A company that builds and runs its own light robot arms and legged robots needs a servo joint motor: a flat brushless unit with angle sensing and driver electronics built in. It joins two links and turns one against the other. The company repairs its robots itself, so a worn or failed group must come out with screws and plugs alone. The load must be able to push the joint back; no holding brake is wanted. After a power cut the joint must know its angle without a homing run.

The fixed link is an aluminium plate of at least 200 x 200 x 6 mm, in dry indoor air of 25 °C. The harness chains the joints with XT30 power plugs and two-pin JST GH plugs for CAN; a three-pin GH plug serves for set-up. The machine fuses the chain at 15 A and takes back braking energy.

This is a mid-priced product. The maker has a general machine shop with gear cutting, grinding, sheet metal and coil winding. It buys castings, mouldings, stampings, heat treatment, coatings and assembled electronics.

| Item | Target or limit |
|---|---|
| Volume | 3,000 a year |
| Envelope | 90 mm diameter, 42 mm long |
| Mass | 400 g at most |
| Torque | 4 N m rated, 11 N m peak for 2 s |
| Payload | 2 kg on a 200 mm link |
| Speed | 150 rpm at rated torque, also on 24 V |
| Tilting moment on the output | 4 N m running, 10 N m briefly |
| Play at the output | 30 arcmin at most |
| Angle after power loss | known within one output turn |
| Supply | 24 to 48 V DC |
| Fixed link, front | six M3 on 68 mm, 41 mm register |
| Second bracket, rear | four M3 on 68 mm |
| Driven link | six M3 on 20 mm, 3 mm dowel on the same circle, midway between two screws |

The designer's answer:

**What the joint has to carry**

- Two kilograms on 200 mm is 2 × 9.81 × 0.2 = 3.9 N m, so the payload and the rated torque are one load case. That leaves almost nothing over, so the link's own weight counts toward the 2 kg.
- 4 N m at 150 rpm (15.7 rad/s) is 63 W.
- Peak torque, 11 N m, sizes teeth, pins and keys. Tilt sizes the output bearings.
- Length is the tightest limit: 42 mm has to hold motor, bearings, sensing and electronics.

**Fitting 4 N m into 42 mm**

1. *A geared motor, not direct drive.* A 60 mm stator with 5.95 mm of iron, behind a 6:1 gear of about 95 % efficiency, must give 4 / (6 × 0.95) = 0.70 N m. That is 23 N on 1,120 mm² of air gap, or 21 kPa. At the same shear, a direct drive filling the 90 mm envelope (gap radius about 37 mm) needs 22 mm of iron and makes the unit about 53 mm long.

2. *One planetary stage of 6:1.* The load can push it back, which a self-locking worm would not allow. Module 0.4 with 14, 28 and 70 teeth gives 1 + 70/14 = 6. Since 14 + 70 divides by three, three planets stand evenly.

3. *The gear sits inside the stator.* The winding is 5.95 + 2 × 2.2 = 10.4 mm long. Placed behind the gear, it would lengthen the unit from 37.2 to about 48 mm. Even at 90 mm diameter, with thinner iron, about 46 mm remains. So the rotor runs outside the stator, and the stator sits on a housing tube with the gear in its bore.

**Motor and heat**

4. *24 slots and 28 poles.* Each coil goes round one tooth, which keeps the winding ends short. Cogging is split into 168 small steps a turn. The air gap is 0.3 mm, with N45SH magnets 2 mm thick in a steel yoke of 1.5 mm.

5. *Current and voltage.* I estimate 0.78 N m per ampere at the flange, so 5.1 A at rated torque. With 0.57 ohm a phase, 26 % more when hot, the winding loses 1.5 × 5.1² × 0.72 = 28 W. At 150 rpm each phase needs 8.6 V of back-EMF and 3.7 V of resistive drop. Between lines that is 21 V, without inductance, so 24 V should do.

6. *The heat leaves through the front.* The stator is bonded to the tube, which is one piece with the front wall on the user's plate. Two soft pads take the transistors' heat to the rear cover.

**Gear teeth and pins at 11 N m**

7. Each planet pin carries 11,000 / (3 × 8.4) = 437 N, and each mesh half of that. On the 14-tooth sun this gives about 290 MPa of root bending (form factor 0.276, face 6.9 mm). Sun and planets are therefore case-hardened 16MnCr5. The sun's 4.6 mm core sees about 100 MPa in torsion.

8. *Pins held at both ends.* A 3 mm pin fixed only in the flange would bend at 437 × 3.75 / 2.65 = 618 MPa. A carrier plate behind the planets brings that to about 170 MPa, to which the 0.02 mm of play in its holes can add about 340. The planets run on needle cages.

9. *The ring gear is separate, in hardened 42CrMo4.* It reacts 9.2 N m through two 2 mm pins at 16.3 mm radius, 281 N each.

**Tilt on a thin output**

10. The driven link's threads reach 11.5 mm from the axis, so the bearing bore is 25 mm. One 25 x 32 x 4 bearing has little hold against tilt. I use two, 12 mm apart between centres, with the ring gear as spacer between their outer rings. 10 N m then makes a couple of about 830 N, less what each bearing resists by itself. One shim preloads the pair; another lets the retainer squeeze the outer rings by 0.04 mm.

11. The rotor runs in a 5 x 10 x 4 bearing inside the flange and a flanged 10 x 15 x 4 bearing behind. A wave washer loads both.

**Knowing the angle after a power cut**

12. To read the output itself from the rear, a shaft would have to pass through the sun, whose core is only 4.6 mm thick. Instead one chip reads a magnet on the rotor. A second reads a wheel driven at 42:72. Each rotor turn moves that wheel 210°, so it stands at twelve different angles, 30° apart, over twelve rotor turns, which are two output turns. Play between these wheels is under 1°.

**Getting the leads past the rotor**

13. The rotor closes the stator's outside and rear, so the leads leave in front. They pass through a tunnel, run in a 1.5 mm deep groove in the rim and turn in to plugs at the board. A screwed clip covers them. With it off, they lift out and give slack for unplugging.

14. The sockets stand round the rear cover. Two power and two CAN sockets allow chaining. The rear lugs stand 0.2 mm behind the cover, so a bracket never bears on it.

**How 3,000 a year are made**

- Housing, retainer and middle cover: 6061-T6, turned, milled or drilled, and anodised. Casting would save chips, but the bearing bores and spigots need machining anyway.
- Rear cover: 6061-T6, a turned disc, hollowed and notched by milling, anodised.
- Output flange, carrier plate and rotor disc: 7075-T6, turned and milled; the spline in the disc's hub is broached.
- Sun and planets: turned, hobbed, hardened, ground. Ring gear: broached, so its teeth run out at both ends.
- Laminations: 51,000 a year of M270-35A, which pays for a progressive die.
- Yoke: turned from steel tube, zinc plated. Lead clip: laser cut and bent from 5052 sheet.
- Encoder wheels: moulded in PA6. Pads and films: die cut.
- Board: FR4, six layers, with six 100 V transistors.
- Bought: bearings, needle cages, pins, shims, magnets, screws, sockets and plugs.

**Order of assembly**

1. Bake, coat and wind the stator. Draw its leads through the tunnel, bond it to the tube and fit the plugs.
2. Press bearings and pins onto the flange, measure the bearing stack and pick both shims.
3. Add ring gear and planets, and close the stage with the carrier plate.
4. Slide the stage in from the front and screw on the retainer.
5. Build and balance the rotor. Lower it from behind on a guide pin; the planets centre the sun before the magnets reach the stator.
6. Fit wave washer, middle cover, encoder wheel, board, plugs, rear cover and lead clip.

For service, the gear stage, rotor, middle cover and board each come out whole, with no bond to break. A sun journal pressed into its front bearing by 0.006 mm would have to be pushed out to part rotor and gear stage. So the journal is ground to f5, 0.010 to 0.015 mm under 5 mm, and slides even in a ring whose bore is 0.008 mm under size. The wave washer holds the sun's shoulder against the ring; whether the ring creeps has to be tested.

**Check against the brief**

| Target | Verdict |
|---|---|
| 3,000 a year, mid price | processes suit the volume; not costed |
| 90 mm diameter | met: 76 mm case, 79 mm circle over the clip's corners, without the harness plugs |
| 42 mm long | met: 37.2 mm over the rear lugs |
| 400 g | met: 335 g |
| 4 N m, 2 kg on 200 mm | to be tested; estimated winding temperature 86 °C on the plate |
| 11 N m for 2 s | to be tested; estimated 16 A, for 3 s |
| 150 rpm on 24 V | to be tested; 21 V without inductance |
| Tilt 4 and 10 N m | to be tested, once the 830 N is checked against the bearings' static rating |
| Play 30 arcmin | to be tested; nominal 20: 0.04 mm of tooth play and 0.01 mm of needle play at 8.4 mm |
| Angle after power loss | met: two output turns |
| 24 to 48 V | to be tested; 100 V transistors, with a surge diode at each power socket to clamp at 77 V |
| Link and harness interfaces | met; past a 6 mm fixed plate the driven link needs a boss less than 41 mm wide |
| Repair by screws and plugs | met for board, middle cover, rotor and gear stage; missed for the winding |

**Trade-offs and open points**

- The stator is bonded in, so a burnt winding costs a housing. This miss stays open. Question to the buyer, not yet answered: may housing and winding be stocked as one spare? If not, the stator must be screwed in instead, and the leads' tunnel, now 8 x 5 mm, opened until the 13.2 mm wide motor plug passes.
- Neither encoder sees the gear's play.
- The rating leans on the link as a heat sink. Bare in still air I estimate 2.4 N m for good.
- There is no lip seal, only a 0.2 mm gap round the flange, so the unit is for dry places.
- There is no brake or fuse inside: a loaded arm sinks when the supply is cut. The board must then short the three phases on a stored charge, which should hold 2 kg to about 65 rpm (150 × 3.7 / 8.6, without inductance; to be tested), still 1.4 m/s at 200 mm, so an arm that can come down on someone also needs a guard that keeps people out from under it. This short is still missed: how much charge it needs and for how long, what switches the transistors on, and the current when it strikes at full speed on 48 V have to be worked out. The model below doesn't have it, and can't be released without it.

design.py (build123d, millimetres) builds the pieces and their assembly, and ends with product, the parts list, where each made piece names the folder of its shop programs. Its other words: bodies: what moves as one, the first standing still; joins: how the copies of a body hold; joints: a tree, each at 0 in the pose drawn; flexible: thin and springy; couples: gears, screws, belts and cables; cables: drawn only; order: each copy with the way it comes from, and how far; show: about six seconds of the product at work; stands: false if it is held, hung or bolted down; mounted: what a wall, door or bench holds; planet: wheels on a carrier; in_place: wound, tied or threaded where it sits; yearly: how many are made in a year; spec: the ratings, loads, sizes and flows of such a product; drives: what moves each axis; tools: tool points with their payload. Part 1 of 2:

FILE: design.py
"""Joint motor outer-rotor motor, 6:1 planetary stage, two encoders and driver in one case.

The pieces are built about the joint's axis, z, which points out of the flange; z = 0 is the mounting face.
"""

from functools import cache
from math import acos, cos, degrees, dist, pi, radians, sin, sqrt, tan

from build123d import *


LEAD_IN, EDGE = 0.3, 0.2
PRESS, BOND = 0.02, 0.04  # on the diameter: interference, and room for retaining compound
DRILL_POINT, END_ROOM = 140, 0.5  # a pin's hole is so much deeper than the pin reaches
PITCH = {2: 0.4, 2.5: 0.45, 3: 0.5}  # metric coarse

# Case
CASE_D, CASE_CHAMFER = 76, 0.3
CASE_BORE, CASE_END, SEAT_FLOOR, FRONT_WALL = 72, -26.5, -19.8, -2
CASE_ANGLE = 22.5
MOUNT_CIRCLE, MOUNT_THREAD = 68, 3  # six M3 for the fixed link
MOUNT_DEPTH, MOUNT_BOSS_D, MOUNT_BOSS_END = 6, 6, -8
CAVITY_D, CAVITY_RADIUS = 71.8, 4.2
TUBE_SHOULDER_D, TUBE_END, LIP_BORE = 41, -17.5, 30
CASE_SCREW_Z, CASE_SCREW_SEAT = -23, 37.9  # six radial M2.5

# Way of the motor leads, walled off from the rotor: a tunnel, a groove under a clip at the bottom of the rim, and a notch for the plug
FLAT_Y, FLAT_START = -36.8, -1.2
CLIP_W, CLIP_T = 19, 1.5
CLIP_SCREW_X, CLIP_SCREW_Z, CLIP_BEND, CLIP_CORNER, CLIP_PLAY = 6.7, -11, 1.5, 0.8, 0.2
GROOVE_X, GROOVE_FLARE, GROOVE_FLOOR = (-1.5, 4.7), (-8.5, -17), -35.3
NOTCH_W, CORNER = 16.6, 1.6
TUNNEL, TUNNEL_END = (GROOVE_X[0], 6.5, -7, FRONT_WALL), -28.7  # x0, x1, z0, z1
REAR_WINDOW, WINDOW_FLOOR = (-NOTCH_W / 2, NOTCH_W / 2, CASE_END - 3, SEAT_FLOOR), -34.7
DUCT_BORE, TUNNEL_BOSS_BORE, DUCT_HALF_ANGLE = 69, 60, 16  # the wall is thicker under the groove and round the tunnel

# Retainer
RETAINER_D, RETAINER_BORE = 41, 28.4
RETAINER_CIRCLE, RETAINER_ANGLE, RETAINER_SINK_D = 35.5, CASE_ANGLE + 30, 4.9
RETAINER_T, RETAINER_DEPTH = 2.5, 6.2
SUNK = {2: (3.8, 1.2, 1.3), 2.5: (4.7, 1.5, 1.5)}  # DIN 7991 screws: head, its height with the rim, hexagon socket
CLEAR = {2: 2.2, 2.5: 2.7}
HEAD_SUNK = 0.1

# Bearings: bore, outside, width, top of the inner ring, bore of the outer ring
# The output pair stands back to back and is lightly preloaded, so each bearing also takes tilt by itself
OUTPUT_BEARING = (25, 32, 4, 27.2, 29.8)  # 6705ZZ
ROTOR_BEARING = (5, 10, 4, 6.4, 8.8)  # MR105ZZ; its outer ring is pressed into the flange, so it has the larger clearance MC5
HUB_BEARING, HUB_BEARING_FLANGE = (10, 15, 4, 11.2, 13.6), (16.5, 0.8)  # F6700ZZ
WHEEL_BEARING, WHEEL_BEARING_FLANGE = (2, 5, 2.3, 2.9, 4.2), (6.1, 0.6)  # F682ZZ
JOURNAL_D, SEAT_D, BEARING_W = OUTPUT_BEARING[:3]
SHAFT_D, ROTOR_SEAT_D, ROTOR_BEARING_W = ROTOR_BEARING[:3]
HUB_D, HUB_SEAT_D, _, HUB_SHOULDER_D, _ = HUB_BEARING
BEARING_FRONT = -0.5
TIGHT, SLIDING = 0.006, 0.01  # on the diameter, for a ring that is pressed and for one that slides
# The stack of bearing, ring gear and bearing is measured once on the bench, with the front bearing already pressed on the flange; its height picks both shims
PRELOAD_SHIM = 0.2  # behind the inner rings: it preloads the pair by 0.005 to 0.015
CLAMP_SHIM, NIP = 0.1, 0.04  # behind the outer rings: the retainer squeezes them and the ring gear by NIP before it seats

# Planetary stage
MODULE, SUN_TEETH = 0.4, 14
PLANET_TEETH, RING_TEETH, PLANETS = 28, 70, 3
PRESSURE_ANGLE, BACKLASH = 20, 0.02  # each wheel's teeth are so much thinner: 16 minutes of arc at the flange
RATIO = 1 + RING_TEETH // SUN_TEETH
PIN_CIRCLE = MODULE * (SUN_TEETH + PLANET_TEETH)
GEAR_FRONT, GEAR_REAR = -5, -12.5  # the room between flange and carrier plate
PLANET_W, CAGE_D = 6.9, 5  # needle cage K3x5x7
PLANET_BORE = CAGE_D + SLIDING  # ground to F6, so that the needles have play on the m6 pins
PIN_D, PIN_L, PIN_IN_PLATE, PIN_PLAY = 3, 16, 3, 0.025  # ISO 8734 pins
SHIM_D, SHIM_T = 6, 0.2  # DIN 988
RING_W, RING_RELIEF = BEARING_FRONT - BEARING_W - GEAR_REAR, 0.3
KEY_D, KEY_L, KEY_REAR = 2, 6, -11  # ISO 2338 pins, bonded to the ring gear
KEY_CIRCLE, KEY_ANGLE, KEY_GROOVE, KEY_HOLE = 32.6, 21, KEY_D + 0.05, KEY_D + SLIDING  # at the sides, where the link's weight doesn't bear
BEARING_REAR = GEAR_REAR - BEARING_W
LIP = BEARING_REAR - CLAMP_SHIM

# Output flange and carrier plate
FLANGE_D, FLANGE_BORE, FLANGE_ANGLE = 28, 9, 19
BOLT_CIRCLE, BOLT_THREAD, DOWEL_D, DOWEL_ANGLE = 20, 3, 3, 210  # six M3 and a dowel for the driven link
FLANGE_FACE, BOLT_DEPTH, DOWEL_DEPTH = 3, 6, 4
POST_D, POST_CIRCLE, POST_DEPTH, PLANET_ROOM = 24.8, 18.5, 6.5, 13
POST_ANGLE = DOWEL_ANGLE % 120
PIN_ANGLE = POST_ANGLE - 60
PLATE_REAR, PLATE_COLLAR_D, PLATE_BORE, PLATE_COUNTERBORE = -17.5, 27, 10.8, (4.8, 2.7)

# Sun gear shaft. Its rear teeth are an involute spline in the rotor's hub: pressed on their tips, they bear above the base circle, with 23 MPa at peak torque
SUN_FRONT, SUN_HOLE_D = FLANGE_FACE - 1.5, 2  # the hole takes the pin that guides the rotor in
SUN_SHOULDER = SUN_FRONT - ROTOR_BEARING_W
SUN_HOLE_DEPTH, SUN_REAR = 8, -19.5
SPLINE_D, SPLINE_BORE, SPLINE_PILOT, HUB_FRONT = 6, 5.3, 5.2, -13

# Stator
SLOTS, STATOR_D, STATOR_BORE, STATOR_FLAT = 24, 60, 38, 18.5
SHEETS, SHEET_T, STATOR_FRONT = 17, 0.35, -9
BACK_IRON_D, TOOTH_W, SHOE_D, SLOT_MOUTH = 42.4, 2.8, 57.8, 1.8
STACK = SHEETS * SHEET_T
STATOR_MID = STATOR_FRONT - STACK / 2
COAT, COAT_DS = 0.15, (41.4, 59.4)  # epoxy between the iron and the wire; the seat and the air gap stay bare
COIL_INNER, COIL_OUTER = (21.5, 1.3), (28.4, 2.2)  # radius, height of the winding over the iron there

# Rotor
POLES, AIR_GAP, MAGNET_T, MAGNET_W, MAGNET_L, YOKE_T = 28, 0.3, 2, 5.6, 7, 1.5
YOKE_BORE = STATOR_D + 2 * (AIR_GAP + MAGNET_T)
YOKE_D = YOKE_BORE + 2 * YOKE_T
MAGNET_REAR = -15.5
YOKE_FRONT = MAGNET_REAR + MAGNET_L
WEB_FRONT, WEB_REAR, RIM_BORE, COMB_H, COMB_GAP, YOKE_PRESS = -18, -19.4, 62, 0.8, MAGNET_W + 0.1, 0.08
HUB_SHOULDER, PINION_FRONT, HUB_END, PINION_SEAT_D, PINION_FLAT = -19.7, -24, -25.5, 9, 4
SPOKES, SPOKE_W, WINDOW_DS, WINDOW_RADIUS = 6, 5, (22, 55), 3.2
WAVE_WASHER, WAVES, WAVE_FITTED = (15.2, 17, 0.25, 1), 3, 0.55  # bore, outside, thickness, free height; 10 N on both rotor bearings as fitted

# Middle cover
FLOOR_FRONT, FLOOR_REAR, FLOOR_EDGE, SHOULDER, DECK, TRAY_BORE = -20, -21.3, -35.1, -27.2, -27.7, 57.6
BOSS_D, BOSS_END, WAVE_SEAT_D = 19.5, -23.5, 17.4
WAVE_SEAT = HUB_SHOULDER - HUB_BEARING_FLANGE[1] - WAVE_FITTED
CASE_SCREW_DEPTH, SPIGOT_PLAY, DECK_BEVEL = 5, 0.03, 1
PLUG_NOTCH, NOTCH_END = (-NOTCH_W / 2, NOTCH_W / 2, DECK - 3, FLOOR_REAR), -27
LUG_D, LUG_W, LUG_END = 74.6, 8, -34.2  # four M3 for a second bracket, which lies behind the rear cover and the plugs
COVER_CIRCLE, COVER_POST_D, COVER_DEPTH, TRAY_RADIUS = 52.4, 5.6, 4.6, 2.1
BOARD_CIRCLE, BOARD_ANGLES, BOARD_POST_D, BOARD_DEPTH = 50, (26, 154, 206, 334), 4.6, 4.2
RESTS, REST_D = [(-10, -12), (10, -12)], 3  # they carry the board between the rows of transistors
POCKET_CIRCLE, POCKET_W, POCKET_FLOOR = 64.6, 4.4, -26.4
POCKETS = ((9, 51), (69, 111), (129, 171), (189, 231), (309, 351))
PIVOT_D, PIVOT_SHOULDER_D = WHEEL_BEARING[0] - BOND, 2.8

# Encoder gears
# The rotor's own magnet gives the fine angle. The wheel stands 30 degrees apart for each of twelve rotor turns, so it tells the turn after a loss of power
ENCODER_MODULE, PINION_TEETH, WHEEL_TEETH, ENCODER_BACKLASH = 0.3, 42, 72, 0.04
WHEEL_Y = ENCODER_MODULE * (PINION_TEETH + WHEEL_TEETH) / 2 + 0.1  # with room for the mouldings to stray and swell
WHEEL_FRONT, WHEEL_T, WHEEL_HUB_D, WHEEL_MAGNET_DEPTH = -21.8, 1.1, 7.8, 0.9
SENSOR_MAGNET = (6, 1.5)  # 87 mT at the rotor's chip
WHEEL_MAGNET = (3, 1)  # 63 mT at its own chip, and 0.26 at the rotor's: 0.03 degrees at the flange, before the calibration over one output turn
PLASTIC_BOND = 0.1  # on the diameter: room for glue in a moulding

# Rear cover
COVER_D, COVER_BORE, COVER_INSIDE, COVER_END, COVER_CHAMFER, COVER_PLAY = 61.2, 58.4, -32.8, -34, 0.8, 0.1
POWER_NOTCH, BAY_R, BAY_ANGLES = (18.9, 10.6), 22.8, (57, 123)  # inner end and width; one bay for the signal plugs, open to a fingertip
PAD, PAD_RADIUS, PAD_SQUEEZE = (24.4, 5.4, 1.5), 1, 0.3  # one on each row of transistors: gap filler of 30 Shore 00, 25 N in all
GUARD, GUARD_RADIUS = (7, 12, 0.25), 1  # film over the bare pins of each power socket; it also shuts the notch behind the socket

# Driver board, with x as seen from the rear
BOARD_D, BOARD_T, BOARD_NOTCH_D, BOARD_NOTCH_CIRCLE = 57, 1.6, 9.2, 55.2
BOARD_REAR = SHOULDER - BOARD_T
LEAD_NOTCH, LEAD_NOTCH_D = (7, -27.2), 3.2
FET, CHIP = (5.15, 6, 1), (3, 3, 0.9)  # TDSON-8, QFN-16
BRIDGE_XS, HIGH_Y, LOW_Y = (9.5, 0, -9.5), -6.4, -16.7
XT30, MR30 = ((-2.5, 2.5), 9.9, 13.1, 5.5), ((-3.5, 0, 3.5), 11.5, 13.2, 6.5)  # Amass XT30PW-M and MR30PW-M: pins, width, from pins to mouth, legs
SOCKET_L, SOCKET_H, SOCKET_WALL, SOCKET_DEPTH, SOCKET_PIN, LEG_REACH, PIN_HOLE, LEG_HOLE = 9, 5, 0.6, 6, 2, 10, 1.9, 1
XT30_AT, XT30_ANGLES, MR30_AT, MOTOR_PLUG_L = 15.7, (0, 180), 11.6, 7
GH, SH = (1.25, 4.5, -1.6, 2.45, 4.25), (1, 3, -1.7, 2.55, 2.9)  # JST GH and SH, side entry: pitch, width beyond the pins, back, mouth, height
GH_AT, CAN_ANGLES, SERIAL_ANGLE, SH_AT, SENSOR_PLUG_L = 25, (69, 111), 90, (-2.2, -24.4), 2
LAMP, LAMP_HOLE = (-12, 16.5), 2
PHASE_LEAD, SENSOR_LEAD = (1.4, 4.2), (0.7, 2.1)  # diameter, radius of the bends
HEAT_BOSS = BOARD_REAR - FET[2] - PAD[2] + PAD_SQUEEZE

UP, DOWN = (Align.CENTER, Align.CENTER, Align.MIN), (Align.CENTER, Align.CENTER, Align.MAX)


def polar(r, angle):
    return r * cos(radians(angle)), r * sin(radians(angle))


def circle_of(d, count, start=0):
    return [polar(d / 2, start + 360 / count * k) for k in range(count)]


def chamfered(corners):
    """(radius, z) points from corners (diameter, z) or (diameter, z, chamfer)."""
    plain, points = [(c[0] / 2, c[1]) for c in corners], []
    for k, corner in enumerate(corners):
        here = plain[k]
        if len(corner) == 2:
            points.append(here)
            continue
        for other in (plain[k - 1], plain[(k + 1) % len(plain)]):
            share = corner[2] / dist(here, other)
            points.append(tuple(a + (b - a) * share for a, b in zip(here, other)))
    return points


def half_section(*corners):
    with BuildSketch(Plane.XZ) as sketch:
        Polygon(*chamfered(corners), align=None)
    return sketch.sketch


def point_of(d):
    return d / 2 / tan(radians(DRILL_POINT / 2))


def tap_drill(thread, depth):
    """Diameter and full depth of the drilled hole under a thread."""
    return thread - PITCH[thread], depth + 1.6 * PITCH[thread]


def pilot_drill(d, depth):
    """Diameter and full depth of the drilled hole under a reamed one."""
    return d - 0.2, depth + 0.55


@cache
def blind_hole(d, depth, drill, drilled, mouth=0.15):
    """A tapped or reamed hole, from z = 0 downward."""
    with BuildPart() as hole:
        revolve(half_section((0, 0), (d + 2 * mouth, 0), (d, -mouth), (d, -depth), (drill, -depth), (drill, -drilled), (0, -drilled - point_of(drill))), Axis.Z)
    return hole.part


def tapped(thread, depth):
    return blind_hole(thread, depth, *tap_drill(thread, depth))


def reamed(d, depth):
    return blind_hole(d, depth, *pilot_drill(d, depth), EDGE)


def countersink(thread, sunk=HEAD_SUNK):
    """ISO 15065, and so much deeper: where the head's cone, carried on past its rim, meets the face."""
    return thread + 2 * (SUNK[thread][1] + sunk)


def from_rear(z, points):
    return [Location((x, y, z), (180, 0, 0)) for x, y in points]


def radial(r, z, angle):
    return Plane((*polar(r, angle), z), x_dir=(0, 0, 1), z_dir=(*polar(1, angle), 0)).location


def flank(module, teeth, thinner, root, tip):
    """One side of the tooth on +x, as (radius, angle) from root to tip."""
    pitch = module * teeth / 2
    base = pitch * cos(radians(PRESSURE_ANGLE))
    involute = lambda r: tan(acos(base / r)) - acos(base / r)
    half = lambda r: degrees((pi * module / 2 - thinner) / (2 * pitch) + involute(pitch) - involute(max(r, base)))
    start = max(root, base)
    radii = [start + (tip - start) * k / 4 for k in range(5)] if tip > base else [tip]
    return [(r, half(r)) for r in ([root] if root < base else []) + radii]


def toothed(side, teeth, turn=0, bottom=None):
    """The outline of a wheel whose teeth have that side; with bottom, the gaps are rounded down to that radius."""
    (root, foot), (tip, crest) = side[0], side[-1]
    with BuildLine() as tooth:
        for way in (-1, 1):
            points = [polar(r, way * a) for r, a in side]
            if foot == side[1][1]:
                Line(points.pop(0), points[0])
            if len(points) > 1:
                Spline(*points)
        ThreePointArc(polar(tip, -crest), (tip, 0), polar(tip, crest))
        ThreePointArc(polar(root, foot), polar(bottom or root, 180 / teeth), polar(root, 360 / teeth - foot))
    return upward(Face(Wire([edge.rotate(Axis.Z, turn + 360 * k / teeth) for k in range(teeth) for edge in tooth.edges()])))


def tip_d(module, teeth):
    return module * (teeth + 2)


def root_d(module, teeth):
    return module * (teeth - 2.5)


def spur(module, teeth, thinner):
    return toothed(flank(module, teeth, thinner, root_d(module, teeth) / 2, tip_d(module, teeth) / 2), teeth)


RING_TIP_D = MODULE * (RING_TEETH - 2)
RING_GAP = flank(MODULE, RING_TEETH, -BACKLASH, RING_TIP_D / 2, MODULE * (RING_TEETH + 2.5) / 2)
SUN_D, SUN_ROOT = tip_d(MODULE, SUN_TEETH), root_d(MODULE, SUN_TEETH) / 2
SUN_FLANK = flank(MODULE, SUN_TEETH, BACKLASH, SUN_ROOT + 0.6 * MODULE, SUN_D / 2)  # above the hob's root fillet
SPLINE = flank(MODULE, SUN_TEETH, BACKLASH + PRESS / 2, SPLINE_BORE / 2, SPLINE_D / 2)


def milled(sketch, radius):
    """The part of a pocket that a cutter of that radius reaches."""
    with BuildSketch() as pocket:
        add(sketch)
        offset(amount=-radius)
        offset(amount=radius)
    edges = [Edge.make_three_point_arc(e @ 0, e @ 0.5, e @ 1) if e.geom_type == GeomType.CIRCLE else Edge.make_line(e @ 0, e @ 1) for e in pocket.edges()]
    return upward(Face(Wire(edges)))


def window(u0, u1, v0, v1, radius=CORNER):
    with BuildSketch() as sketch:
        with Locations(((u0 + u1) / 2, (v0 + v1) / 2)):
            RectangleRounded(u1 - u0, v1 - v0, radius)
    return sketch.sketch


def upward(sketch):
    return Sketch([face if face.normal_at().Z > 0 else -face for face in sketch.faces()])


def at_z(z, sketch):
    return Plane.XY.offset(z) * upward(sketch)


def at_y(y, sketch):
    return Plane.XZ.offset(-y) * sketch


@cache
def stator_seat(play=0):
    with BuildSketch() as seat:
        Circle((STATOR_BORE - play) / 2)
        split(bisect_by=Plane.YZ.offset(STATOR_FLAT - play / 2), keep=Keep.BOTTOM)
    return seat.sketch


@cache
def motor_room(bosses):
    """The inside of the housing's wall, with or without the bosses of the mounting holes and of the leads' tunnel."""
    with BuildSketch() as duct:
        Polygon((0, 0), polar(CASE_D, 270 - DUCT_HALF_ANGLE), polar(CASE_D, 270 + DUCT_HALF_ANGLE), align=None)
        Circle((TUNNEL_BOSS_BORE if bosses else DUCT_BORE) / 2, mode=Mode.SUBTRACT)
    with BuildSketch() as room:
        Circle(CAVITY_D / 2)
        add(duct.sketch, mode=Mode.SUBTRACT)
        if bosses:
            with PolarLocations(MOUNT_CIRCLE / 2, 6, CASE_ANGLE):
                Circle(MOUNT_BOSS_D / 2, mode=Mode.SUBTRACT)
    return milled(room.sketch, CAVITY_RADIUS)


@cache
def lead_groove():
    """It widens toward the rear, where the leads spread to their plugs."""
    (left, right), (start, end), (wide, _, rear, _) = GROOVE_X, GROOVE_FLARE, REAR_WINDOW
    with BuildSketch() as groove:
        Polygon((right, FRONT_WALL), (left, FRONT_WALL), (left, start), (wide, end), (wide, rear), (right, rear), align=None)
    return milled(groove.sketch, CORNER)


HOUSING_SECTION = [(LIP_BORE, 0), (CASE_D, 0, CASE_CHAMFER), (CASE_D, CASE_END, EDGE), (CASE_BORE, CASE_END, LEAD_IN), (CASE_BORE, SEAT_FLOOR), (LIP_BORE, SEAT_FLOOR)]


def make_housing():
    with BuildPart() as housing:
        # Outside, and the seat of the middle cover
        revolve(half_section(*HOUSING_SECTION), Axis.Z)
        # Room for the motor, round the tube that carries the stator
        extrude(at_z(SEAT_FLOOR, motor_room(False)), MOUNT_BOSS_END - SEAT_FLOOR, mode=Mode.SUBTRACT)
        extrude(at_z(MOUNT_BOSS_END, motor_room(True)), FRONT_WALL - MOUNT_BOSS_END, mode=Mode.SUBTRACT)
        with BuildSketch(Plane.XY.offset(STATOR_FRONT)):
            Circle(TUBE_SHOULDER_D / 2)
        extrude(amount=FRONT_WALL - STATOR_FRONT)
        extrude(at_z(TUBE_END, stator_seat(BOND)), STATOR_FRONT - TUBE_END)
        chamfer(housing.edges().filter_by_position(Axis.Z, TUBE_END, TUBE_END), LEAD_IN)
        # One H7 bore for both output bearings and the ring gear, and the ring's two keys
        revolve(half_section((0, 0), (SEAT_D + 2 * LEAD_IN, 0), (SEAT_D, -LEAD_IN), (SEAT_D, LIP), (0, LIP)), Axis.Z, mode=Mode.SUBTRACT)
        Hole(LIP_BORE / 2)
        with PolarLocations(KEY_CIRCLE / 2, 2, KEY_ANGLE):
            add(reamed(KEY_HOLE, END_ROOM - KEY_REAR), mode=Mode.SUBTRACT)
        with PolarLocations(MOUNT_CIRCLE / 2, 6, CASE_ANGLE):
            add(tapped(MOUNT_THREAD, MOUNT_DEPTH), mode=Mode.SUBTRACT)
        with PolarLocations(RETAINER_CIRCLE / 2, 6, RETAINER_ANGLE):
            add(tapped(2.5, RETAINER_DEPTH), mode=Mode.SUBTRACT)
        # Flat, groove, tunnel and window for the leads
        extrude(at_y(FLAT_Y, window(-CLIP_W, CLIP_W, CASE_END - 5, FLAT_START)), 2, mode=Mode.SUBTRACT)
        extrude(at_y(GROOVE_FLOOR, lead_groove()), 2, mode=Mode.SUBTRACT)
        for opening, floor in ((TUNNEL, TUNNEL_END), (REAR_WINDOW, WINDOW_FLOOR)):
            extrude(at_y(floor, window(*opening)), floor - FLAT_Y, mode=Mode.SUBTRACT)
        with Locations(*[Location((x, FLAT_Y, CLIP_SCREW_Z), (90, 0, 0)) for x in (-CLIP_SCREW_X, CLIP_SCREW_X)]):
            Hole(1, 5)
        with Locations(*[radial(CASE_D / 2, CASE_SCREW_Z, 60 * k) for k in range(6)]):
            CounterSinkHole(CLEAR[2.5] / 2, countersink(2.5) / 2, 3, 90)
    return housing.part


SPIGOT_END, RETAINER_SINK_DEPTH = BEARING_FRONT - NIP, (countersink(2.5) - RETAINER_SINK_D) / 2
RETAINER_SECTION = [(RETAINER_BORE, RETAINER_T, EDGE), (RETAINER_D, RETAINER_T, EDGE), (RETAINER_D, 0), (SEAT_D - BOND, 0), (SEAT_D - BOND, SPIGOT_END, EDGE), (RETAINER_BORE, SPIGOT_END)]


def make_retainer():
    with BuildPart() as retainer:
        revolve(half_section(*RETAINER_SECTION), Axis.Z)
        # Each countersink starts at the floor of a short counterbore, which takes the head's rim
        with Locations((0, 0, RETAINER_T - RETAINER_SINK_DEPTH)), PolarLocations(RETAINER_CIRCLE / 2, 6):
            Cylinder(RETAINER_SINK_D / 2, RETAINER_SINK_DEPTH, align=UP, mode=Mode.SUBTRACT)
            CounterSinkHole(CLEAR[2.5] / 2, RETAINER_SINK_D / 2, counter_sink_angle=90)
    return retainer.part


CLIP_FRONT, CLIP_REAR = FLAT_START - 0.1 - CLIP_SCREW_Z, DECK - CLIP_SCREW_Z  # from its screws
CLIP_ARC, CLIP_LEG = COVER_D / 2 + CLIP_PLAY, 10


def make_lead_clip():
    """It covers the groove; its short leg shuts the plug's notch, up to the rear cover."""
    with BuildPart() as clip:
        with BuildSketch(Plane.YZ) as profile:
            Polygon((CLIP_FRONT, 0), (CLIP_FRONT, CLIP_T), (CLIP_REAR - CLIP_T, CLIP_T), (CLIP_REAR - CLIP_T, -CLIP_LEG), (CLIP_REAR, -CLIP_LEG), (CLIP_REAR, 0), align=None)
            fillet(profile.vertices().sort_by_distance((CLIP_REAR - CLIP_T, CLIP_T, 0))[0], CLIP_BEND + CLIP_T)
            fillet(profile.vertices().sort_by_distance((CLIP_REAR, 0, 0))[0], CLIP_BEND)
        extrude(amount=CLIP_W / 2, both=True)
        fillet(clip.edges().filter_by(Axis.Z).group_by(Axis.Y)[-1], CLIP_CORNER)
        with Locations((0, CLIP_REAR, FLAT_Y)):
            Cylinder(CLIP_ARC, 4 * CLIP_T, rotation=(90, 0, 0), mode=Mode.SUBTRACT)
        with Locations((-CLIP_SCREW_X, 0, CLIP_T), (CLIP_SCREW_X, 0, CLIP_T)):
            CounterSinkHole(CLEAR[2] / 2, countersink(2, 0) / 2, counter_sink_angle=90)
    return clip.part


PIN_IN_FLANGE = PIN_L - PIN_IN_PLATE - (GEAR_FRONT - GEAR_REAR)
JOURNAL_K5, SEAT_N7 = JOURNAL_D + TIGHT, ROTOR_SEAT_D - 0.01
FLANGE_SECTION = [(FLANGE_BORE, FLANGE_FACE, EDGE), (FLANGE_D, FLANGE_FACE, EDGE), (FLANGE_D, BEARING_FRONT), (JOURNAL_K5, BEARING_FRONT), (JOURNAL_K5, GEAR_FRONT + LEAD_IN), (POST_D, GEAR_FRONT),
                  (POST_D, GEAR_REAR, LEAD_IN), (ROTOR_SEAT_D + 2 * LEAD_IN, GEAR_REAR), (ROTOR_SEAT_D + 2 * LEAD_IN, GEAR_FRONT), (SEAT_N7, GEAR_FRONT + LEAD_IN), (SEAT_N7, SUN_FRONT), (FLANGE_BORE, SUN_FRONT)]


def make_output_flange():
    with BuildPart() as flange:
        revolve(half_section(*FLANGE_SECTION), Axis.Z)
        # Three posts stay between the planets
        with BuildSketch(Plane.XY.offset(GEAR_REAR)):
            with PolarLocations(PIN_CIRCLE / 2, PLANETS, PIN_ANGLE):
                Circle(PLANET_ROOM / 2)
        extrude(amount=GEAR_FRONT - GEAR_REAR, mode=Mode.SUBTRACT)
        with Locations(*from_rear(GEAR_FRONT, circle_of(PIN_CIRCLE, PLANETS, PIN_ANGLE))):
            add(reamed(PIN_D - PRESS / 2, PIN_IN_FLANGE), mode=Mode.SUBTRACT)
        with Locations(*from_rear(GEAR_REAR, circle_of(POST_CIRCLE, PLANETS, POST_ANGLE))):
            add(tapped(2.5, POST_DEPTH), mode=Mode.SUBTRACT)
        with Locations((0, 0, FLANGE_FACE)):
            with PolarLocations(BOLT_CIRCLE / 2, 6):
                add(tapped(BOLT_THREAD, BOLT_DEPTH), mode=Mode.SUBTRACT)
            with PolarLocations(BOLT_CIRCLE / 2, 1, DOWEL_ANGLE):
                add(reamed(DOWEL_D, DOWEL_DEPTH), mode=Mode.SUBTRACT)
    return flange.part


JOURNAL_G5, COLLAR_FRONT = JOURNAL_D - SLIDING, BEARING_REAR - PRELOAD_SHIM
PLATE_SECTION = [(PLATE_BORE, GEAR_REAR), (JOURNAL_G5, GEAR_REAR, LEAD_IN), (JOURNAL_G5, COLLAR_FRONT), (PLATE_COLLAR_D, COLLAR_FRONT), (PLATE_COLLAR_D, PLATE_REAR, EDGE), (PLATE_BORE, PLATE_REAR, LEAD_IN)]


def make_carrier_plate():
    """The planet pins alone locate it; its screws have play."""
    with BuildPart() as plate:
        revolve(half_section(*PLATE_SECTION), Axis.Z)
        with Locations((0, 0, GEAR_REAR)), PolarLocations(PIN_CIRCLE / 2, PLANETS, PIN_ANGLE):
            add(reamed(PIN_D + PIN_PLAY, PIN_IN_PLATE + END_ROOM), mode=Mode.SUBTRACT)
        with Locations(*from_rear(PLATE_REAR, circle_of(POST_CIRCLE, PLANETS, POST_ANGLE))):
            CounterBoreHole(CLEAR[2.5] / 2, PLATE_COUNTERBORE[0] / 2, PLATE_COUNTERBORE[1])
    return plate.part


SUN_F5, SUN_SPLINE_D = SHAFT_D - SLIDING, SPLINE_D + PRESS  # the journal slides out of the front bearing for service
SUN_SECTION = [(0, SUN_FRONT - SUN_HOLE_DEPTH - point_of(SUN_HOLE_D)), (SUN_HOLE_D, SUN_FRONT - SUN_HOLE_DEPTH), (SUN_HOLE_D, SUN_FRONT), (SUN_F5, SUN_FRONT, 0.1), (SUN_F5, SUN_SHOULDER), (SUN_D, SUN_SHOULDER, EDGE),
               (SUN_D, HUB_FRONT), (SUN_SPLINE_D, HUB_FRONT), (SUN_SPLINE_D, SUN_REAR, LEAD_IN), (0, SUN_REAR)]


def make_sun_shaft():
    """The teeth run from end to end; their tips are ground down for the front bearing and for the rotor's hub."""
    with BuildPart() as sun:
        revolve(half_section(*SUN_SECTION), Axis.Z)
        extrude(at_z(SUN_REAR, toothed(SUN_FLANK, SUN_TEETH, bottom=SUN_ROOT)), SUN_FRONT - SUN_REAR, mode=Mode.INTERSECT)
    return sun.part


PLANET_D = tip_d(MODULE, PLANET_TEETH)
PLANET_SECTION = [(PLANET_BORE, 0, EDGE), (PLANET_D, 0, EDGE), (PLANET_D, PLANET_W, EDGE), (PLANET_BORE, PLANET_W, EDGE)]


def make_planet():
    with BuildPart() as planet:
        revolve(half_section(*PLANET_SECTION), Axis.Z)
        extrude(spur(MODULE, PLANET_TEETH, BACKLASH), PLANET_W, mode=Mode.INTERSECT)
    return planet.part


RING_D, RING_PILOT = SEAT_D - SLIDING, RING_TIP_D - 0.2
RING_SECTION = [(RING_PILOT, RING_RELIEF), (LIP_BORE, RING_RELIEF), (LIP_BORE, 0), (RING_D, 0, EDGE), (RING_D, RING_W, EDGE), (LIP_BORE, RING_W), (LIP_BORE, RING_W - RING_RELIEF), (RING_PILOT, RING_W - RING_RELIEF)]


def make_ring_gear():
    """Its rims are the spacer between the outer rings of the output bearings."""
    with BuildPart() as ring:
        revolve(half_section(*RING_SECTION), Axis.Z)
        extrude(toothed(RING_GAP, RING_TEETH, 180 / RING_TEETH), RING_W, mode=Mode.SUBTRACT)
        with PolarLocations(KEY_CIRCLE / 2, 2):
            Hole(KEY_GROOVE / 2)
    return ring.part


def slot_corners(coat=0):
    """The slot on +x, bare or with its coat, as corners (x, y, radius); its mouth runs out past the rim."""
    tooth, mouth = TOOTH_W + 2 * coat, SLOT_MOUTH / 2 - coat
    wall = lambda d: Vector(sqrt(d * d - tooth**2) / 2, -tooth / 2).rotate(Axis.Z, 180 / SLOTS)
    root, shoe = wall(BACK_IRON_D + 2 * coat), wall(SHOE_D - 2 * coat)
    side = [(root.X, root.Y, 0.3), (shoe.X, shoe.Y, 0.2), (SHOE_D / 2 + 0.3 - coat, mouth, 0.2), (STATOR_D / 2 + 0.4, mouth, 0.2)]
    return [(x, -y, r) for x, y, r in side] + side[::-1]


@cache
def lamination_outline():
    with BuildSketch() as slot:
        Polygon(*[c[:2] for c in slot_corners()], align=None)
        for x, y, r in slot_corners():
            fillet(slot.vertices().sort_by_distance((x, y, 0))[0], r)
    with BuildSketch() as outline:
        Circle(STATOR_D / 2)
        add(stator_seat(), mode=Mode.SUBTRACT)
        with PolarLocations(0, SLOTS, 180 / SLOTS):
            add(slot.sketch, mode=Mode.SUBTRACT)
    return outline.sketch


def make_lamination():
    with BuildPart() as lamination:
        extrude(lamination_outline(), SHEET_T)
    return lamination.part


def make_stator_coat():
    """Epoxy powder, fused onto the baked stack before it is wound: it lines the slots and covers both ends of the teeth."""
    with BuildPart() as coat:
        with BuildSketch(Plane.XY.offset(-COAT)):
            Circle(COAT_DS[1] / 2)
            Circle(COAT_DS[0] / 2, mode=Mode.SUBTRACT)
            with PolarLocations(0, SLOTS, 180 / SLOTS):
                Polygon(*[c[:2] for c in slot_corners(COAT)], align=None, mode=Mode.SUBTRACT)
        extrude(amount=STACK + 2 * COAT)
        extrude(lamination_outline(), STACK, mode=Mode.SUBTRACT)
    return coat.part


def make_coil():
    """32 turns of 0.475 mm enamelled wire on the coated tooth that points along +x, drawn as one solid"""
    with BuildPart() as coil:
        for r, t in (COIL_INNER, COIL_OUTER):
            with BuildSketch(Plane.YZ.offset(r)):
                RectangleRounded(TOOTH_W + 2 * t, STACK + 2 * t, t)
        loft()
        Box(2 * STATOR_D, TOOTH_W + 2 * COAT, STACK + 2 * COAT, mode=Mode.SUBTRACT)
    return coil.part


def make_thermistor():
    with BuildPart() as bead:
        Box(1.8, 3, 1, align=UP)
        fillet(bead.edges().filter_by(Axis.Z), 0.8)
    return bead.part


RIM_FRONT, HUB_K5 = MAGNET_REAR + COMB_H, HUB_D + TIGHT
MAGNET_SEAT_D, MAGNET_FLOOR = SENSOR_MAGNET[0] + PLASTIC_BOND, HUB_END + SENSOR_MAGNET[1]
DISC_SECTION = [(SPLINE_PILOT, HUB_FRONT, LEAD_IN), (HUB_D, HUB_FRONT, LEAD_IN), (HUB_D, WEB_FRONT), (RIM_BORE, WEB_FRONT), (RIM_BORE, RIM_FRONT), (YOKE_BORE + YOKE_PRESS, RIM_FRONT, LEAD_IN), (YOKE_BORE + YOKE_PRESS, WEB_FRONT),
                (YOKE_D, WEB_FRONT), (YOKE_D, WEB_REAR, EDGE), (HUB_SHOULDER_D, WEB_REAR), (HUB_SHOULDER_D, HUB_SHOULDER), (HUB_K5, HUB_SHOULDER), (HUB_K5, PINION_FRONT, EDGE), (PINION_SEAT_D, PINION_FRONT),
                (PINION_SEAT_D, HUB_END, LEAD_IN), (MAGNET_SEAT_D, HUB_END, EDGE), (MAGNET_SEAT_D, MAGNET_FLOOR), (SPLINE_PILOT, MAGNET_FLOOR)]


@cache
def rotor_windows():
    with BuildSketch() as windows:
        Circle(WINDOW_DS[1] / 2)
        Circle(WINDOW_DS[0] / 2, mode=Mode.SUBTRACT)
        with PolarLocations(WINDOW_DS[1] / 4, SPOKES, 180 / SPOKES):
            Rectangle(WINDOW_DS[1] / 2 + 2, SPOKE_W, mode=Mode.SUBTRACT)
        fillet(windows.vertices(), WINDOW_RADIUS)
    return windows.sketch


def make_rotor_disc():
    """Its hub takes the sun at the front; behind the web it carries the hub bearing, the encoder's pinion and its magnet."""
    with BuildPart() as disc:
        revolve(half_section(*DISC_SECTION), Axis.Z)
        extrude(at_z(WEB_REAR, rotor_windows()), WEB_FRONT - WEB_REAR, mode=Mode.SUBTRACT)
        # A comb on the rim spaces the magnets
        with BuildSketch(Plane.XY.offset(MAGNET_REAR)):
            with PolarLocations(RIM_BORE / 2, POLES):
                Rectangle(2 * YOKE_T + MAGNET_T, COMB_GAP)
        extrude(amount=COMB_H, mode=Mode.SUBTRACT)
        extrude(at_z(HUB_END, toothed(SPLINE, SUN_TEETH)), HUB_FRONT - HUB_END, mode=Mode.SUBTRACT)
        with Locations((PINION_FLAT, 0, PINION_FRONT)):
            Box(HUB_D, HUB_D, PINION_FRONT - HUB_END, align=(Align.MIN, Align.CENTER, Align.MAX), mode=Mode.SUBTRACT)
    return disc.part


YOKE_L = YOKE_FRONT - WEB_FRONT
YOKE_SECTION = [(YOKE_BORE, YOKE_L, EDGE), (YOKE_D, YOKE_L, EDGE), (YOKE_D, 0), (YOKE_BORE, 0, LEAD_IN)]


def make_rotor_yoke():
    with BuildPart() as yoke:
        revolve(half_section(*YOKE_SECTION), Axis.Z)
    return yoke.part


def make_pole_magnet():
    with BuildPart() as magnet:
        with BuildSketch():
            Circle((YOKE_BORE - BOND) / 2)
            Circle(STATOR_D / 2 + AIR_GAP, mode=Mode.SUBTRACT)
            Rectangle(YOKE_D, MAGNET_W, align=(Align.MIN, Align.CENTER), mode=Mode.INTERSECT)
        extrude(amount=MAGNET_L)
    return magnet.part


COVER_SCREWS = circle_of(COVER_CIRCLE, 4, 45)
BOARD_SCREWS = [polar(BOARD_CIRCLE / 2, a) for a in BOARD_ANGLES]
REAR_MOUNTS = circle_of(MOUNT_CIRCLE, 4, 45)
PIVOT_END = WHEEL_FRONT - WHEEL_BEARING[2]


@cache
def tray(board_posts):
    """The inside of the middle cover, with the posts of the rear cover, and with or without the board's."""
    with BuildSketch() as room:
        Circle(TRAY_BORE / 2)
        with Locations(*COVER_SCREWS):
            Circle(COVER_POST_D / 2, mode=Mode.SUBTRACT)
        if board_posts:
            with Locations(*BOARD_SCREWS):
                Circle(BOARD_POST_D / 2, mode=Mode.SUBTRACT)
    return milled(room.sketch, TRAY_RADIUS)


@cache
def rim_pockets():
    with BuildSketch() as pockets:
        for a, b in POCKETS:
            SlotArc(Edge.make_circle(POCKET_CIRCLE / 2, start_angle=a, end_angle=b), POCKET_W)
    return pockets.sketch


@cache
def lugs():
    with BuildSketch() as bars:
        with PolarLocations(MOUNT_CIRCLE / 2, 4, 45):
            Rectangle(2 * LUG_W, LUG_W)
    return bars.sketch


HUB_SEAT_G7, LUG_BORE = HUB_SEAT_D + SLIDING, COVER_D + COVER_PLAY
MIDDLE_SECTION = [(WAVE_SEAT_D, FLOOR_FRONT), (CASE_BORE - SPIGOT_PLAY, FLOOR_FRONT, 0.5), (CASE_BORE - SPIGOT_PLAY, CASE_END), (CASE_D, CASE_END, EDGE), (CASE_D, DECK, CASE_CHAMFER), (LUG_D, DECK),
                  (LUG_D, LUG_END, CASE_CHAMFER), (LUG_BORE, LUG_END, LEAD_IN), (LUG_BORE, DECK), (HUB_SEAT_G7, DECK), (HUB_SEAT_G7, WAVE_SEAT, EDGE), (WAVE_SEAT_D, WAVE_SEAT)]


def make_middle_cover():
    with BuildPart() as cover:
        revolve(half_section(*MIDDLE_SECTION), Axis.Z)
        # Four lugs stay of the rim; they also centre the rear cover
        with BuildSketch(Plane.XY.offset(LUG_END)):
            Circle(CASE_D / 2)
            add(lugs(), mode=Mode.SUBTRACT)
        extrude(amount=DECK - LUG_END, mode=Mode.SUBTRACT)
        # The tray, with the boss of the hub bearing, the board's rests and the pivot of the encoder wheel
        extrude(at_z(DECK, tray(False)), SHOULDER - DECK, mode=Mode.SUBTRACT)
        extrude(at_z(SHOULDER, tray(True)), FLOOR_REAR - SHOULDER, mode=Mode.SUBTRACT)
        revolve(half_section((HUB_SEAT_G7, FLOOR_REAR), (BOSS_D, FLOOR_REAR), (BOSS_D, BOSS_END), (HUB_SEAT_G7, BOSS_END)), Axis.Z)
        with Locations(*[(x, y, FLOOR_REAR) for x, y in RESTS]):
            Cylinder(REST_D / 2, FLOOR_REAR - SHOULDER, align=DOWN)
        with Locations((0, WHEEL_Y, FLOOR_REAR)):
            Cylinder(PIVOT_SHOULDER_D / 2, FLOOR_REAR - WHEEL_FRONT, align=DOWN)
            Cylinder(PIVOT_D / 2, FLOOR_REAR - PIVOT_END, align=DOWN)
        # Lightening pockets; the notch for the motor's plug, whose floor shields the leads from the rotor; flat and bevel under the clip
        extrude(at_z(POCKET_FLOOR, rim_pockets()), FLOOR_FRONT - POCKET_FLOOR, mode=Mode.SUBTRACT)
        extrude(at_y(NOTCH_END, window(*PLUG_NOTCH)), NOTCH_END + CASE_D / 2, mode=Mode.SUBTRACT)
        extrude(at_z(FLOOR_REAR, window(-CLIP_W, CLIP_W, FLOOR_EDGE - 5, FLOOR_EDGE)), FLOOR_FRONT - FLOOR_REAR, mode=Mode.SUBTRACT)
        with BuildSketch(Plane.YZ):
            Polygon((FLAT_Y, FLOOR_FRONT), (-CASE_D, FLOOR_FRONT), (-CASE_D, DECK), (FLAT_Y + DECK_BEVEL, DECK), (FLAT_Y, DECK + DECK_BEVEL), align=None)
        extrude(amount=CLIP_W, both=True, mode=Mode.SUBTRACT)
        with Locations(*from_rear(LUG_END, REAR_MOUNTS)):
            add(tapped(MOUNT_THREAD, MOUNT_DEPTH), mode=Mode.SUBTRACT)
        with Locations(*from_rear(DECK, COVER_SCREWS)):
            add(tapped(2.5, COVER_DEPTH), mode=Mode.SUBTRACT)
        with Locations(*from_rear(SHOULDER, BOARD_SCREWS)):
            add(tapped(2, BOARD_DEPTH), mode=Mode.SUBTRACT)
        with Locations(*[radial(CASE_BORE / 2, CASE_SCREW_Z, 60 * k) for k in range(6)]):
            add(tapped(2.5, CASE_SCREW_DEPTH), mode=Mode.SUBTRACT)
    return cover.part


@cache
def heat_bosses():
    with BuildSketch() as bosses:
        with Locations((0, HIGH_Y), (0, LOW_Y)):
            RectangleRounded(*PAD[:2], PAD_RADIUS)
    return bosses.sketch


@cache
def cover_room():
    with BuildSketch() as room:
        Circle(COVER_BORE / 2)
        with PolarLocations(COVER_CIRCLE / 2 + 2, 4, 45):
            SlotCenterToCenter(4, COVER_POST_D, mode=Mode.SUBTRACT)
    return milled(room.sketch, CORNER)


@cache
def socket_notches():
    inner, width = POWER_NOTCH
    with BuildSketch() as bay:
        Polygon((0, 0), *(polar(COVER_D, a) for a in BAY_ANGLES), align=None)
        Circle(COVER_D / 2 + 2, mode=Mode.INTERSECT)
        Circle(BAY_R, mode=Mode.SUBTRACT)
    with BuildSketch() as notches:
        add(milled(bay.sketch, CORNER))
        for angle in XT30_ANGLES:
            add(window(inner, COVER_D / 2 + 4, -width / 2, width / 2), rotation=angle)
    return notches.sketch


COVER_SECTION = [(0, DECK), (COVER_D, DECK), (COVER_D, COVER_END, COVER_CHAMFER), (0, COVER_END)]


def make_rear_cover():
    with BuildPart() as cover:
        revolve(half_section(*COVER_SECTION), Axis.Z)
        extrude(at_z(COVER_INSIDE, cover_room()), DECK - COVER_INSIDE, mode=Mode.SUBTRACT)
        # The bosses that take the heat of the transistors
        extrude(at_z(COVER_INSIDE, heat_bosses()), HEAT_BOSS - COVER_INSIDE)
        extrude(at_z(COVER_END, socket_notches()), DECK - COVER_END, mode=Mode.SUBTRACT)
        with Locations(*from_rear(COVER_END, COVER_SCREWS)):
            CounterSinkHole(CLEAR[2.5] / 2, countersink(2.5) / 2, DECK - COVER_END, 90)
        with Locations((-LAMP[0], LAMP[1])):
            Hole(LAMP_HOLE / 2)
    return cover.part


def make_thermal_pad():
    with BuildPart() as pad:
        with BuildSketch():
            RectangleRounded(*PAD[:2], PAD_RADIUS)
        extrude(amount=PAD[2])
    return pad.part


def make_pin_guard():
    with BuildPart() as guard:
        with BuildSketch():
            RectangleRounded(*GUARD[:2], GUARD_RADIUS)
        extrude(amount=GUARD[2])
    return guard.part


PINION_W, WHEEL_H = PINION_FRONT - HUB_END, WHEEL_FRONT - HUB_END
PINION_BORE, WHEEL_MAGNET_FLOOR = PINION_SEAT_D + PLASTIC_BOND, WHEEL_H - WHEEL_MAGNET_DEPTH


def make_encoder_pinion():
    """It passes through the seat of the hub bearing, so the middle cover comes off over it."""
    with BuildPart() as pinion:
        extrude(spur(ENCODER_MODULE, PINION_TEETH, ENCODER_BACKLASH), PINION_W)
        with BuildSketch():
            Circle(PINION_BORE / 2)
            split(bisect_by=Plane.YZ.offset(PINION_FLAT + PLASTIC_BOND / 2), keep=Keep.BOTTOM)
        extrude(amount=PINION_W, mode=Mode.SUBTRACT)
    return pinion.part


def make_encoder_wheel():
    with BuildPart() as wheel:
        extrude(at_z(WHEEL_H - WHEEL_T, spur(ENCODER_MODULE, WHEEL_TEETH, ENCODER_BACKLASH)), WHEEL_T)
        Cylinder(WHEEL_HUB_D / 2, WHEEL_H, align=UP)
        fillet(wheel.edges().filter_by_position(Axis.Z, WHEEL_H - WHEEL_T, WHEEL_H - WHEEL_T).sort_by(SortBy.LENGTH)[-1], 0.4)
        # The bearing's flange seats in a recess and squares the wheel
        bore, floor, recess, deep = WHEEL_BEARING[1] + PLASTIC_BOND, WHEEL_BEARING[2] + 0.1, WHEEL_BEARING_FLANGE[0] + 0.2, WHEEL_BEARING_FLANGE[1]
        revolve(half_section((0, 0), (recess, 0), (recess, deep), (bore, deep, EDGE), (bore, floor), (0, floor)), Axis.Z, mode=Mode.SUBTRACT)
        seat = WHEEL_MAGNET[0] + PLASTIC_BOND
        revolve(half_section((0, WHEEL_MAGNET_FLOOR), (seat, WHEEL_MAGNET_FLOOR), (seat, WHEEL_H - EDGE), (seat + 2 * EDGE, WHEEL_H), (0, WHEEL_H)), Axis.Z, mode=Mode.SUBTRACT)
    return wheel.part


@cache
def board_outline():
    with BuildSketch() as outline:
        Circle(BOARD_D / 2)
        with PolarLocations(BOARD_NOTCH_CIRCLE / 2, 4, 45):
            Circle(BOARD_NOTCH_D / 2, mode=Mode.SUBTRACT)
        with Locations(LEAD_NOTCH):
            Circle(LEAD_NOTCH_D / 2, mode=Mode.SUBTRACT)
    return outline.sketch


def make_driver_board():
    with BuildPart() as board:
        extrude(board_outline(), BOARD_T)
        with Locations(*BOARD_SCREWS):
            Hole(CLEAR[2] / 2)
        for (pins, _, _, leg), places in ((XT30, PolarLocations(XT30_AT, 2)), (MR30, PolarLocations(MR30_AT, 1, 270))):
            with places:
                with Locations(*[(0, y) for y in pins]):
                    Hole(PIN_HOLE / 2)
                with Locations((LEG_REACH, leg), (LEG_REACH, -leg)):
                    Hole(LEG_HOLE / 2)
    return board.part


# Bought pieces


def make_inner_ring(bore, outside, width, top, under):
    with BuildPart() as ring:
        revolve(half_section((bore, 0, 0.1), (top, 0), (top, width), (bore, width, 0.1)), Axis.Z)
    return ring.part


def make_outer_ring(bore, outside, width, top, under, flange=None):
    """With its two shields, which lie below the faces; the balls and their cage are left out"""
    gap, lip = top + 0.06, top + (under - top) / 3
    shield = [(gap, 0.35), (gap + 0.2, 0.15), (lip, 0.15), (lip + 0.2, 0.3), (under, 0.3), (under, 0)]
    with BuildPart() as ring:
        revolve(half_section(*shield, (outside, 0, 0.1), (outside, width, 0.1), *[(d, width - z) for d, z in shield[::-1]]), Axis.Z)
        if flange:
            revolve(half_section((under, 0), (flange[0], 0), flange, (under, flange[1])), Axis.Z)
    return ring.part


def make_needle_cage():
    needle = (CAGE_D - PIN_D) / 2
    with BuildPart() as cage:
        revolve(half_section((PIN_D + 0.2, 0.1), (CAGE_D - 0.2, 0.1), (CAGE_D - 0.2, PLANET_W - 0.1), (PIN_D + 0.2, PLANET_W - 0.1)), Axis.Z)
        with BuildSketch(Plane.XY.offset(needle)):
            with PolarLocations((PIN_D + needle) / 2, 9):
                Circle(needle / 2 - 0.005)
        extrude(amount=PLANET_W - 2 * needle)
    return cage.part


def make_pin(d, length, end=LEAD_IN):
    with BuildPart() as pin:
        revolve(half_section((0, 0), (d, 0, end), (d, length, end), (0, length)), Axis.Z)
    return pin.part


def make_washer(bore, outside, thickness):
    with BuildPart() as washer:
        Cylinder(outside / 2, thickness, align=UP)
        Hole(bore / 2)
    return washer.part


def make_wave_washer(bore, outside, thickness, height):
    """At its free height, so it reaches into the bearing that it presses."""
    with BuildPart() as wave:
        for angle in range(0, 181, 30):
            with BuildSketch(Plane.XZ.rotated((0, 0, angle / WAVES))):
                with Locations(((bore + outside) / 4, (height - (height - thickness) * cos(radians(angle))) / 2)):
                    Rectangle((outside - bore) / 2, thickness)
        loft()
        mirror(about=Plane.XZ)
    with BuildPart() as washer:
        with PolarLocations(0, WAVES):
            add(wave.part)
    return washer.part

def make_sunk_screw(thread, length):
    head, height, socket = SUNK[thread]
    with BuildPart() as screw:
        revolve(half_section((0, 0), (head, 0), (head, (head - thread) / 2 - height), (thread, -height), (thread, -length, 0.25), (0, -length)), Axis.Z)
        with BuildSketch():
            RegularPolygon(socket / 2, 6, major_radius=False)
        extrude(amount=-0.45 * thread, mode=Mode.SUBTRACT)
    return screw.part


def make_cap_screw(thread, length, head, socket):
    with BuildPart() as screw:
        revolve(half_section((0, thread), (head, thread, 0.08 * thread), (head, 0), (thread, 0), (thread, -length, 0.12 * thread), (0, -length)), Axis.Z)
        with BuildSketch(Plane.XY.offset(thread)):
            RegularPolygon(socket / 2, 6, major_radius=False)
        extrude(amount=-0.55 * thread, mode=Mode.SUBTRACT)
    return screw.part


def make_package(size):
    with BuildPart() as package:
        Box(*size, align=UP)
    return package.part


def keyed_mouth(width, reach):
    """The opening of an Amass socket: round at one side, so that its plug fits one way only."""
    with BuildSketch() as mouth:
        with Locations((0, SOCKET_H / 2)):
            Rectangle(width - 2 * SOCKET_WALL, SOCKET_H - 2 * SOCKET_WALL)
        fillet(mouth.vertices().group_by(Axis.X)[-1], 1.6)
    return Plane.YZ.offset(reach) * mouth.sketch


def make_power_socket(pins, width, reach, leg):
    """XT30PW-M or MR30PW-M, with its solder pins on the y axis and its mouth toward +x."""
    with BuildPart() as socket:
        with Locations((reach - SOCKET_L / 2, 0)):
            Box(SOCKET_L, width, SOCKET_H, align=UP)
        extrude(keyed_mouth(width, reach), -SOCKET_DEPTH, mode=Mode.SUBTRACT)
        for y in pins:
            with Locations((-0.9, y, SOCKET_H / 2)):
                Cylinder(SOCKET_PIN / 2, reach, rotation=(0, 90, 0), align=UP)
            with Locations((0, y, SOCKET_H / 2)):
                Cylinder(0.8, SOCKET_H / 2 + BOARD_T + 0.8, align=DOWN)
        for y in (-leg, leg):
            with Locations((LEG_REACH, y, 0)):
                Box(2, 1.6, 2, align=UP)
                Cylinder(0.4, BOARD_T + 0.6, align=DOWN)
    return socket.part


def make_motor_plug(pins, width, reach, leg):
    """MR30-FB with its sheath, as it sits in its socket."""
    with BuildPart() as plug:
        with Locations((reach + MOTOR_PLUG_L / 2, 0)):
            Box(MOTOR_PLUG_L, width, SOCKET_H, align=UP)
        fillet(plug.edges().filter_by(Axis.X), SOCKET_WALL)
        extrude(keyed_mouth(width, reach), EDGE - SOCKET_DEPTH)
        with Locations(*[(0, y, SOCKET_H / 2) for y in pins]):
            Cylinder(SOCKET_PIN / 2, reach, rotation=(0, 90, 0), align=UP, mode=Mode.SUBTRACT)
    return plug.part


def jst_mouth(pins, pitch, ends, back, front, height):
    """The opening of a JST socket, with the slot that keys its plug."""
    width = (pins - 1) * pitch + ends
    with BuildSketch() as mouth:
        with Locations((0, 0.15 * height)):
            Rectangle(0.75 * width, 0.6 * height, align=UP[1:])
            Rectangle(0.5 * width, 0.73 * height, align=UP[1:])
    return Plane.YZ.offset(front) * mouth.sketch


def make_signal_socket(pins, pitch, ends, back, front, height):
    """JST GH or SH, with its mouth toward +x."""
    with BuildPart() as socket:
        with Locations(((back + front) / 2, 0)):
            Box(front - back, (pins - 1) * pitch + ends, height, align=UP)
        extrude(jst_mouth(pins, pitch, ends, back, front, height), -3, mode=Mode.SUBTRACT)
        with GridLocations(0, pitch, 1, pins):
            with Locations((0, 0, height / 2)):
                Box(3, 0.2, 0.7)
            with Locations((back - 0.3, 0, 0)):
                Box(1, 0.2, 0.3, align=UP)
    return socket.part


def make_sensor_plug():
    """JST SHR-02V, as it sits in its socket."""
    with BuildPart() as plug:
        extrude(jst_mouth(2, *SH), SENSOR_PLUG_L)
        extrude(jst_mouth(2, *SH), -3)
        add(make_signal_socket(2, *SH), mode=Mode.SUBTRACT)
    return plug.part


AXIS_HEIGHT = CLIP_T - FLAT_Y
JOINT = Pos(0, 0, AXIS_HEIGHT) * Rot(90, 0, 0)
BOARD = JOINT * Pos(0, 0, SHOULDER) * Rot(0, 180, 0)
FRONT, REAR, BELOW = [0, -1, 0], [0, 1, 0], [0, 0, -1]

# The wheels stand in mesh
PLANET_ANGLES = [FLANGE_ANGLE + PIN_ANGLE + 360 / PLANETS * k for k in range(PLANETS)]
SUN_ANGLE = RATIO * PLANET_ANGLES[0] - (RATIO - 1) * KEY_ANGLE
PLANET_TURNS = [a + 180 - (180 - SUN_TEETH * (a - SUN_ANGLE)) / PLANET_TEETH for a in PLANET_ANGLES]
WHEEL_TURN = 270 - (180 - PINION_TEETH * (90 - SUN_ANGLE)) / WHEEL_TEETH
PLANET_REAR = (GEAR_FRONT + GEAR_REAR - PLANET_W) / 2
FLIP = Rot(180, 0, 0)


def on_axis(z=0, turn=0):
    return JOINT * Pos(0, 0, z) * Rot(0, 0, turn)


def on_pins(z):
    return [JOINT * Pos(*polar(PIN_CIRCLE / 2, a), z) for a in PLANET_ANGLES]


def on_board(x, y, turn=0):
    return BOARD * Pos(x, y, BOARD_T) * Rot(0, 0, turn)


def world(x, y, z):
    return [x, -z, y + AXIS_HEIGHT]


def lead(corners, d, bend, finish):
    """A lead along these corners, each rounded to the radius bend."""
    points = [Vector(world(*corner)) for corner in corners]
    ways = [(b - a).normalized() for a, b in zip(points, points[1:])]
    through = [(points[0], ways[0])]
    for corner, way, onward in zip(points[1:], ways, ways[1:]):
        half = radians(way.get_angle(onward)) / 2
        middle = corner + (onward - way).normalized() * bend * (1 / cos(half) - 1)
        through += [(corner - way * bend * tan(half), way), (middle, (way + onward).normalized()), (corner + onward * bend * tan(half), onward)]
    through.append((points[-1], ways[-1]))
    return {"d": d, "finish": finish, "through": [["case", list(point), list(way)] for point, way in through]}


def in_groove(front_x, rear_x, run_z, rear_z):
    """The corners of a lead from the tunnel's outer end to the plug's notch."""
    start, end = (z - 1.2 for z in GROOVE_FLARE)
    return [(x, (FLAT_Y + GROOVE_FLOOR) / 2, z) for x, z in ((front_x, run_z), (front_x, start), (rear_x, end), (rear_x, rear_z))]


def phase_lead(angle, turn_y, groove_x, pin_x, finish):
    start = polar(LEAD_START_R, angle)
    bend = [(groove_x, turn_y, LEAD_RUN)] if turn_y else []
    return lead([(*start, LEAD_START), (*start, LEAD_RUN), *bend, *in_groove(groove_x, pin_x, LEAD_RUN, MOTOR_PLUG_Z), (pin_x, MOTOR_PLUG_END, MOTOR_PLUG_Z)], *PHASE_LEAD, finish)


def sensor_lead(groove_x, side):
    """Beside the motor's plug, and through the board's notch to its rear."""
    x, y, pin_y, start = side * 0.4 - LEAD_NOTCH[0], LEAD_NOTCH[1], SH_AT[1] - side * SH[0] / 2, (groove_x, -THERMISTOR_R)
    on_board = [(x, y, SENSOR_PLUG_Z), (SENSOR_PLUG_END - 1.5, pin_y, SENSOR_PLUG_Z), (SENSOR_PLUG_END, pin_y, SENSOR_PLUG_Z)]
    return lead([(*start, THERMISTOR_Z + 0.5), (*start, SENSOR_RUN), *in_groove(groove_x, x, SENSOR_RUN, MOTOR_PLUG_Z), (x, y, MOTOR_PLUG_Z), *on_board], *SENSOR_LEAD, "white plastic")


LEAD_START_R, LEAD_START, LEAD_RUN, SENSOR_RUN = 22.5, STATOR_FRONT + COIL_INNER[1] + 0.1, -3.2, -3.8
MOTOR_PLUG_END, MOTOR_PLUG_Z = -MR30_AT - MR30[2] - MOTOR_PLUG_L, SHOULDER + SOCKET_H / 2
SENSOR_PLUG_END, SENSOR_PLUG_Z = -SH_AT[0] - SH[3] - SENSOR_PLUG_L, BOARD_REAR - SH[4] / 2
GUARD_AT = XT30_AT + XT30[2] - SOCKET_L - 0.1 - GUARD[0] / 2
THERMISTOR_R = 24.8
THERMISTOR_SLOPE = degrees(acos(1 / sqrt(1 + ((COIL_OUTER[1] - COIL_INNER[1]) / (COIL_OUTER[0] - COIL_INNER[0])) ** 2)))
THERMISTOR_Z = STATOR_FRONT + COIL_INNER[1] + (THERMISTOR_R - COIL_INNER[0]) * tan(radians(THERMISTOR_SLOPE))

if __name__ == "__main__":
    output_inner, output_outer = make_inner_ring(*OUTPUT_BEARING), make_outer_ring(*OUTPUT_BEARING)
    planet, cage, shim, planet_pin, key = make_planet(), make_needle_cage(), make_washer(PIN_D + 0.05, SHIM_D, SHIM_T), make_pin(PIN_D, PIN_L), make_pin(KEY_D, KEY_L, EDGE)
    lamination, coil, pole_magnet = make_lamination(), make_coil(), make_pole_magnet()
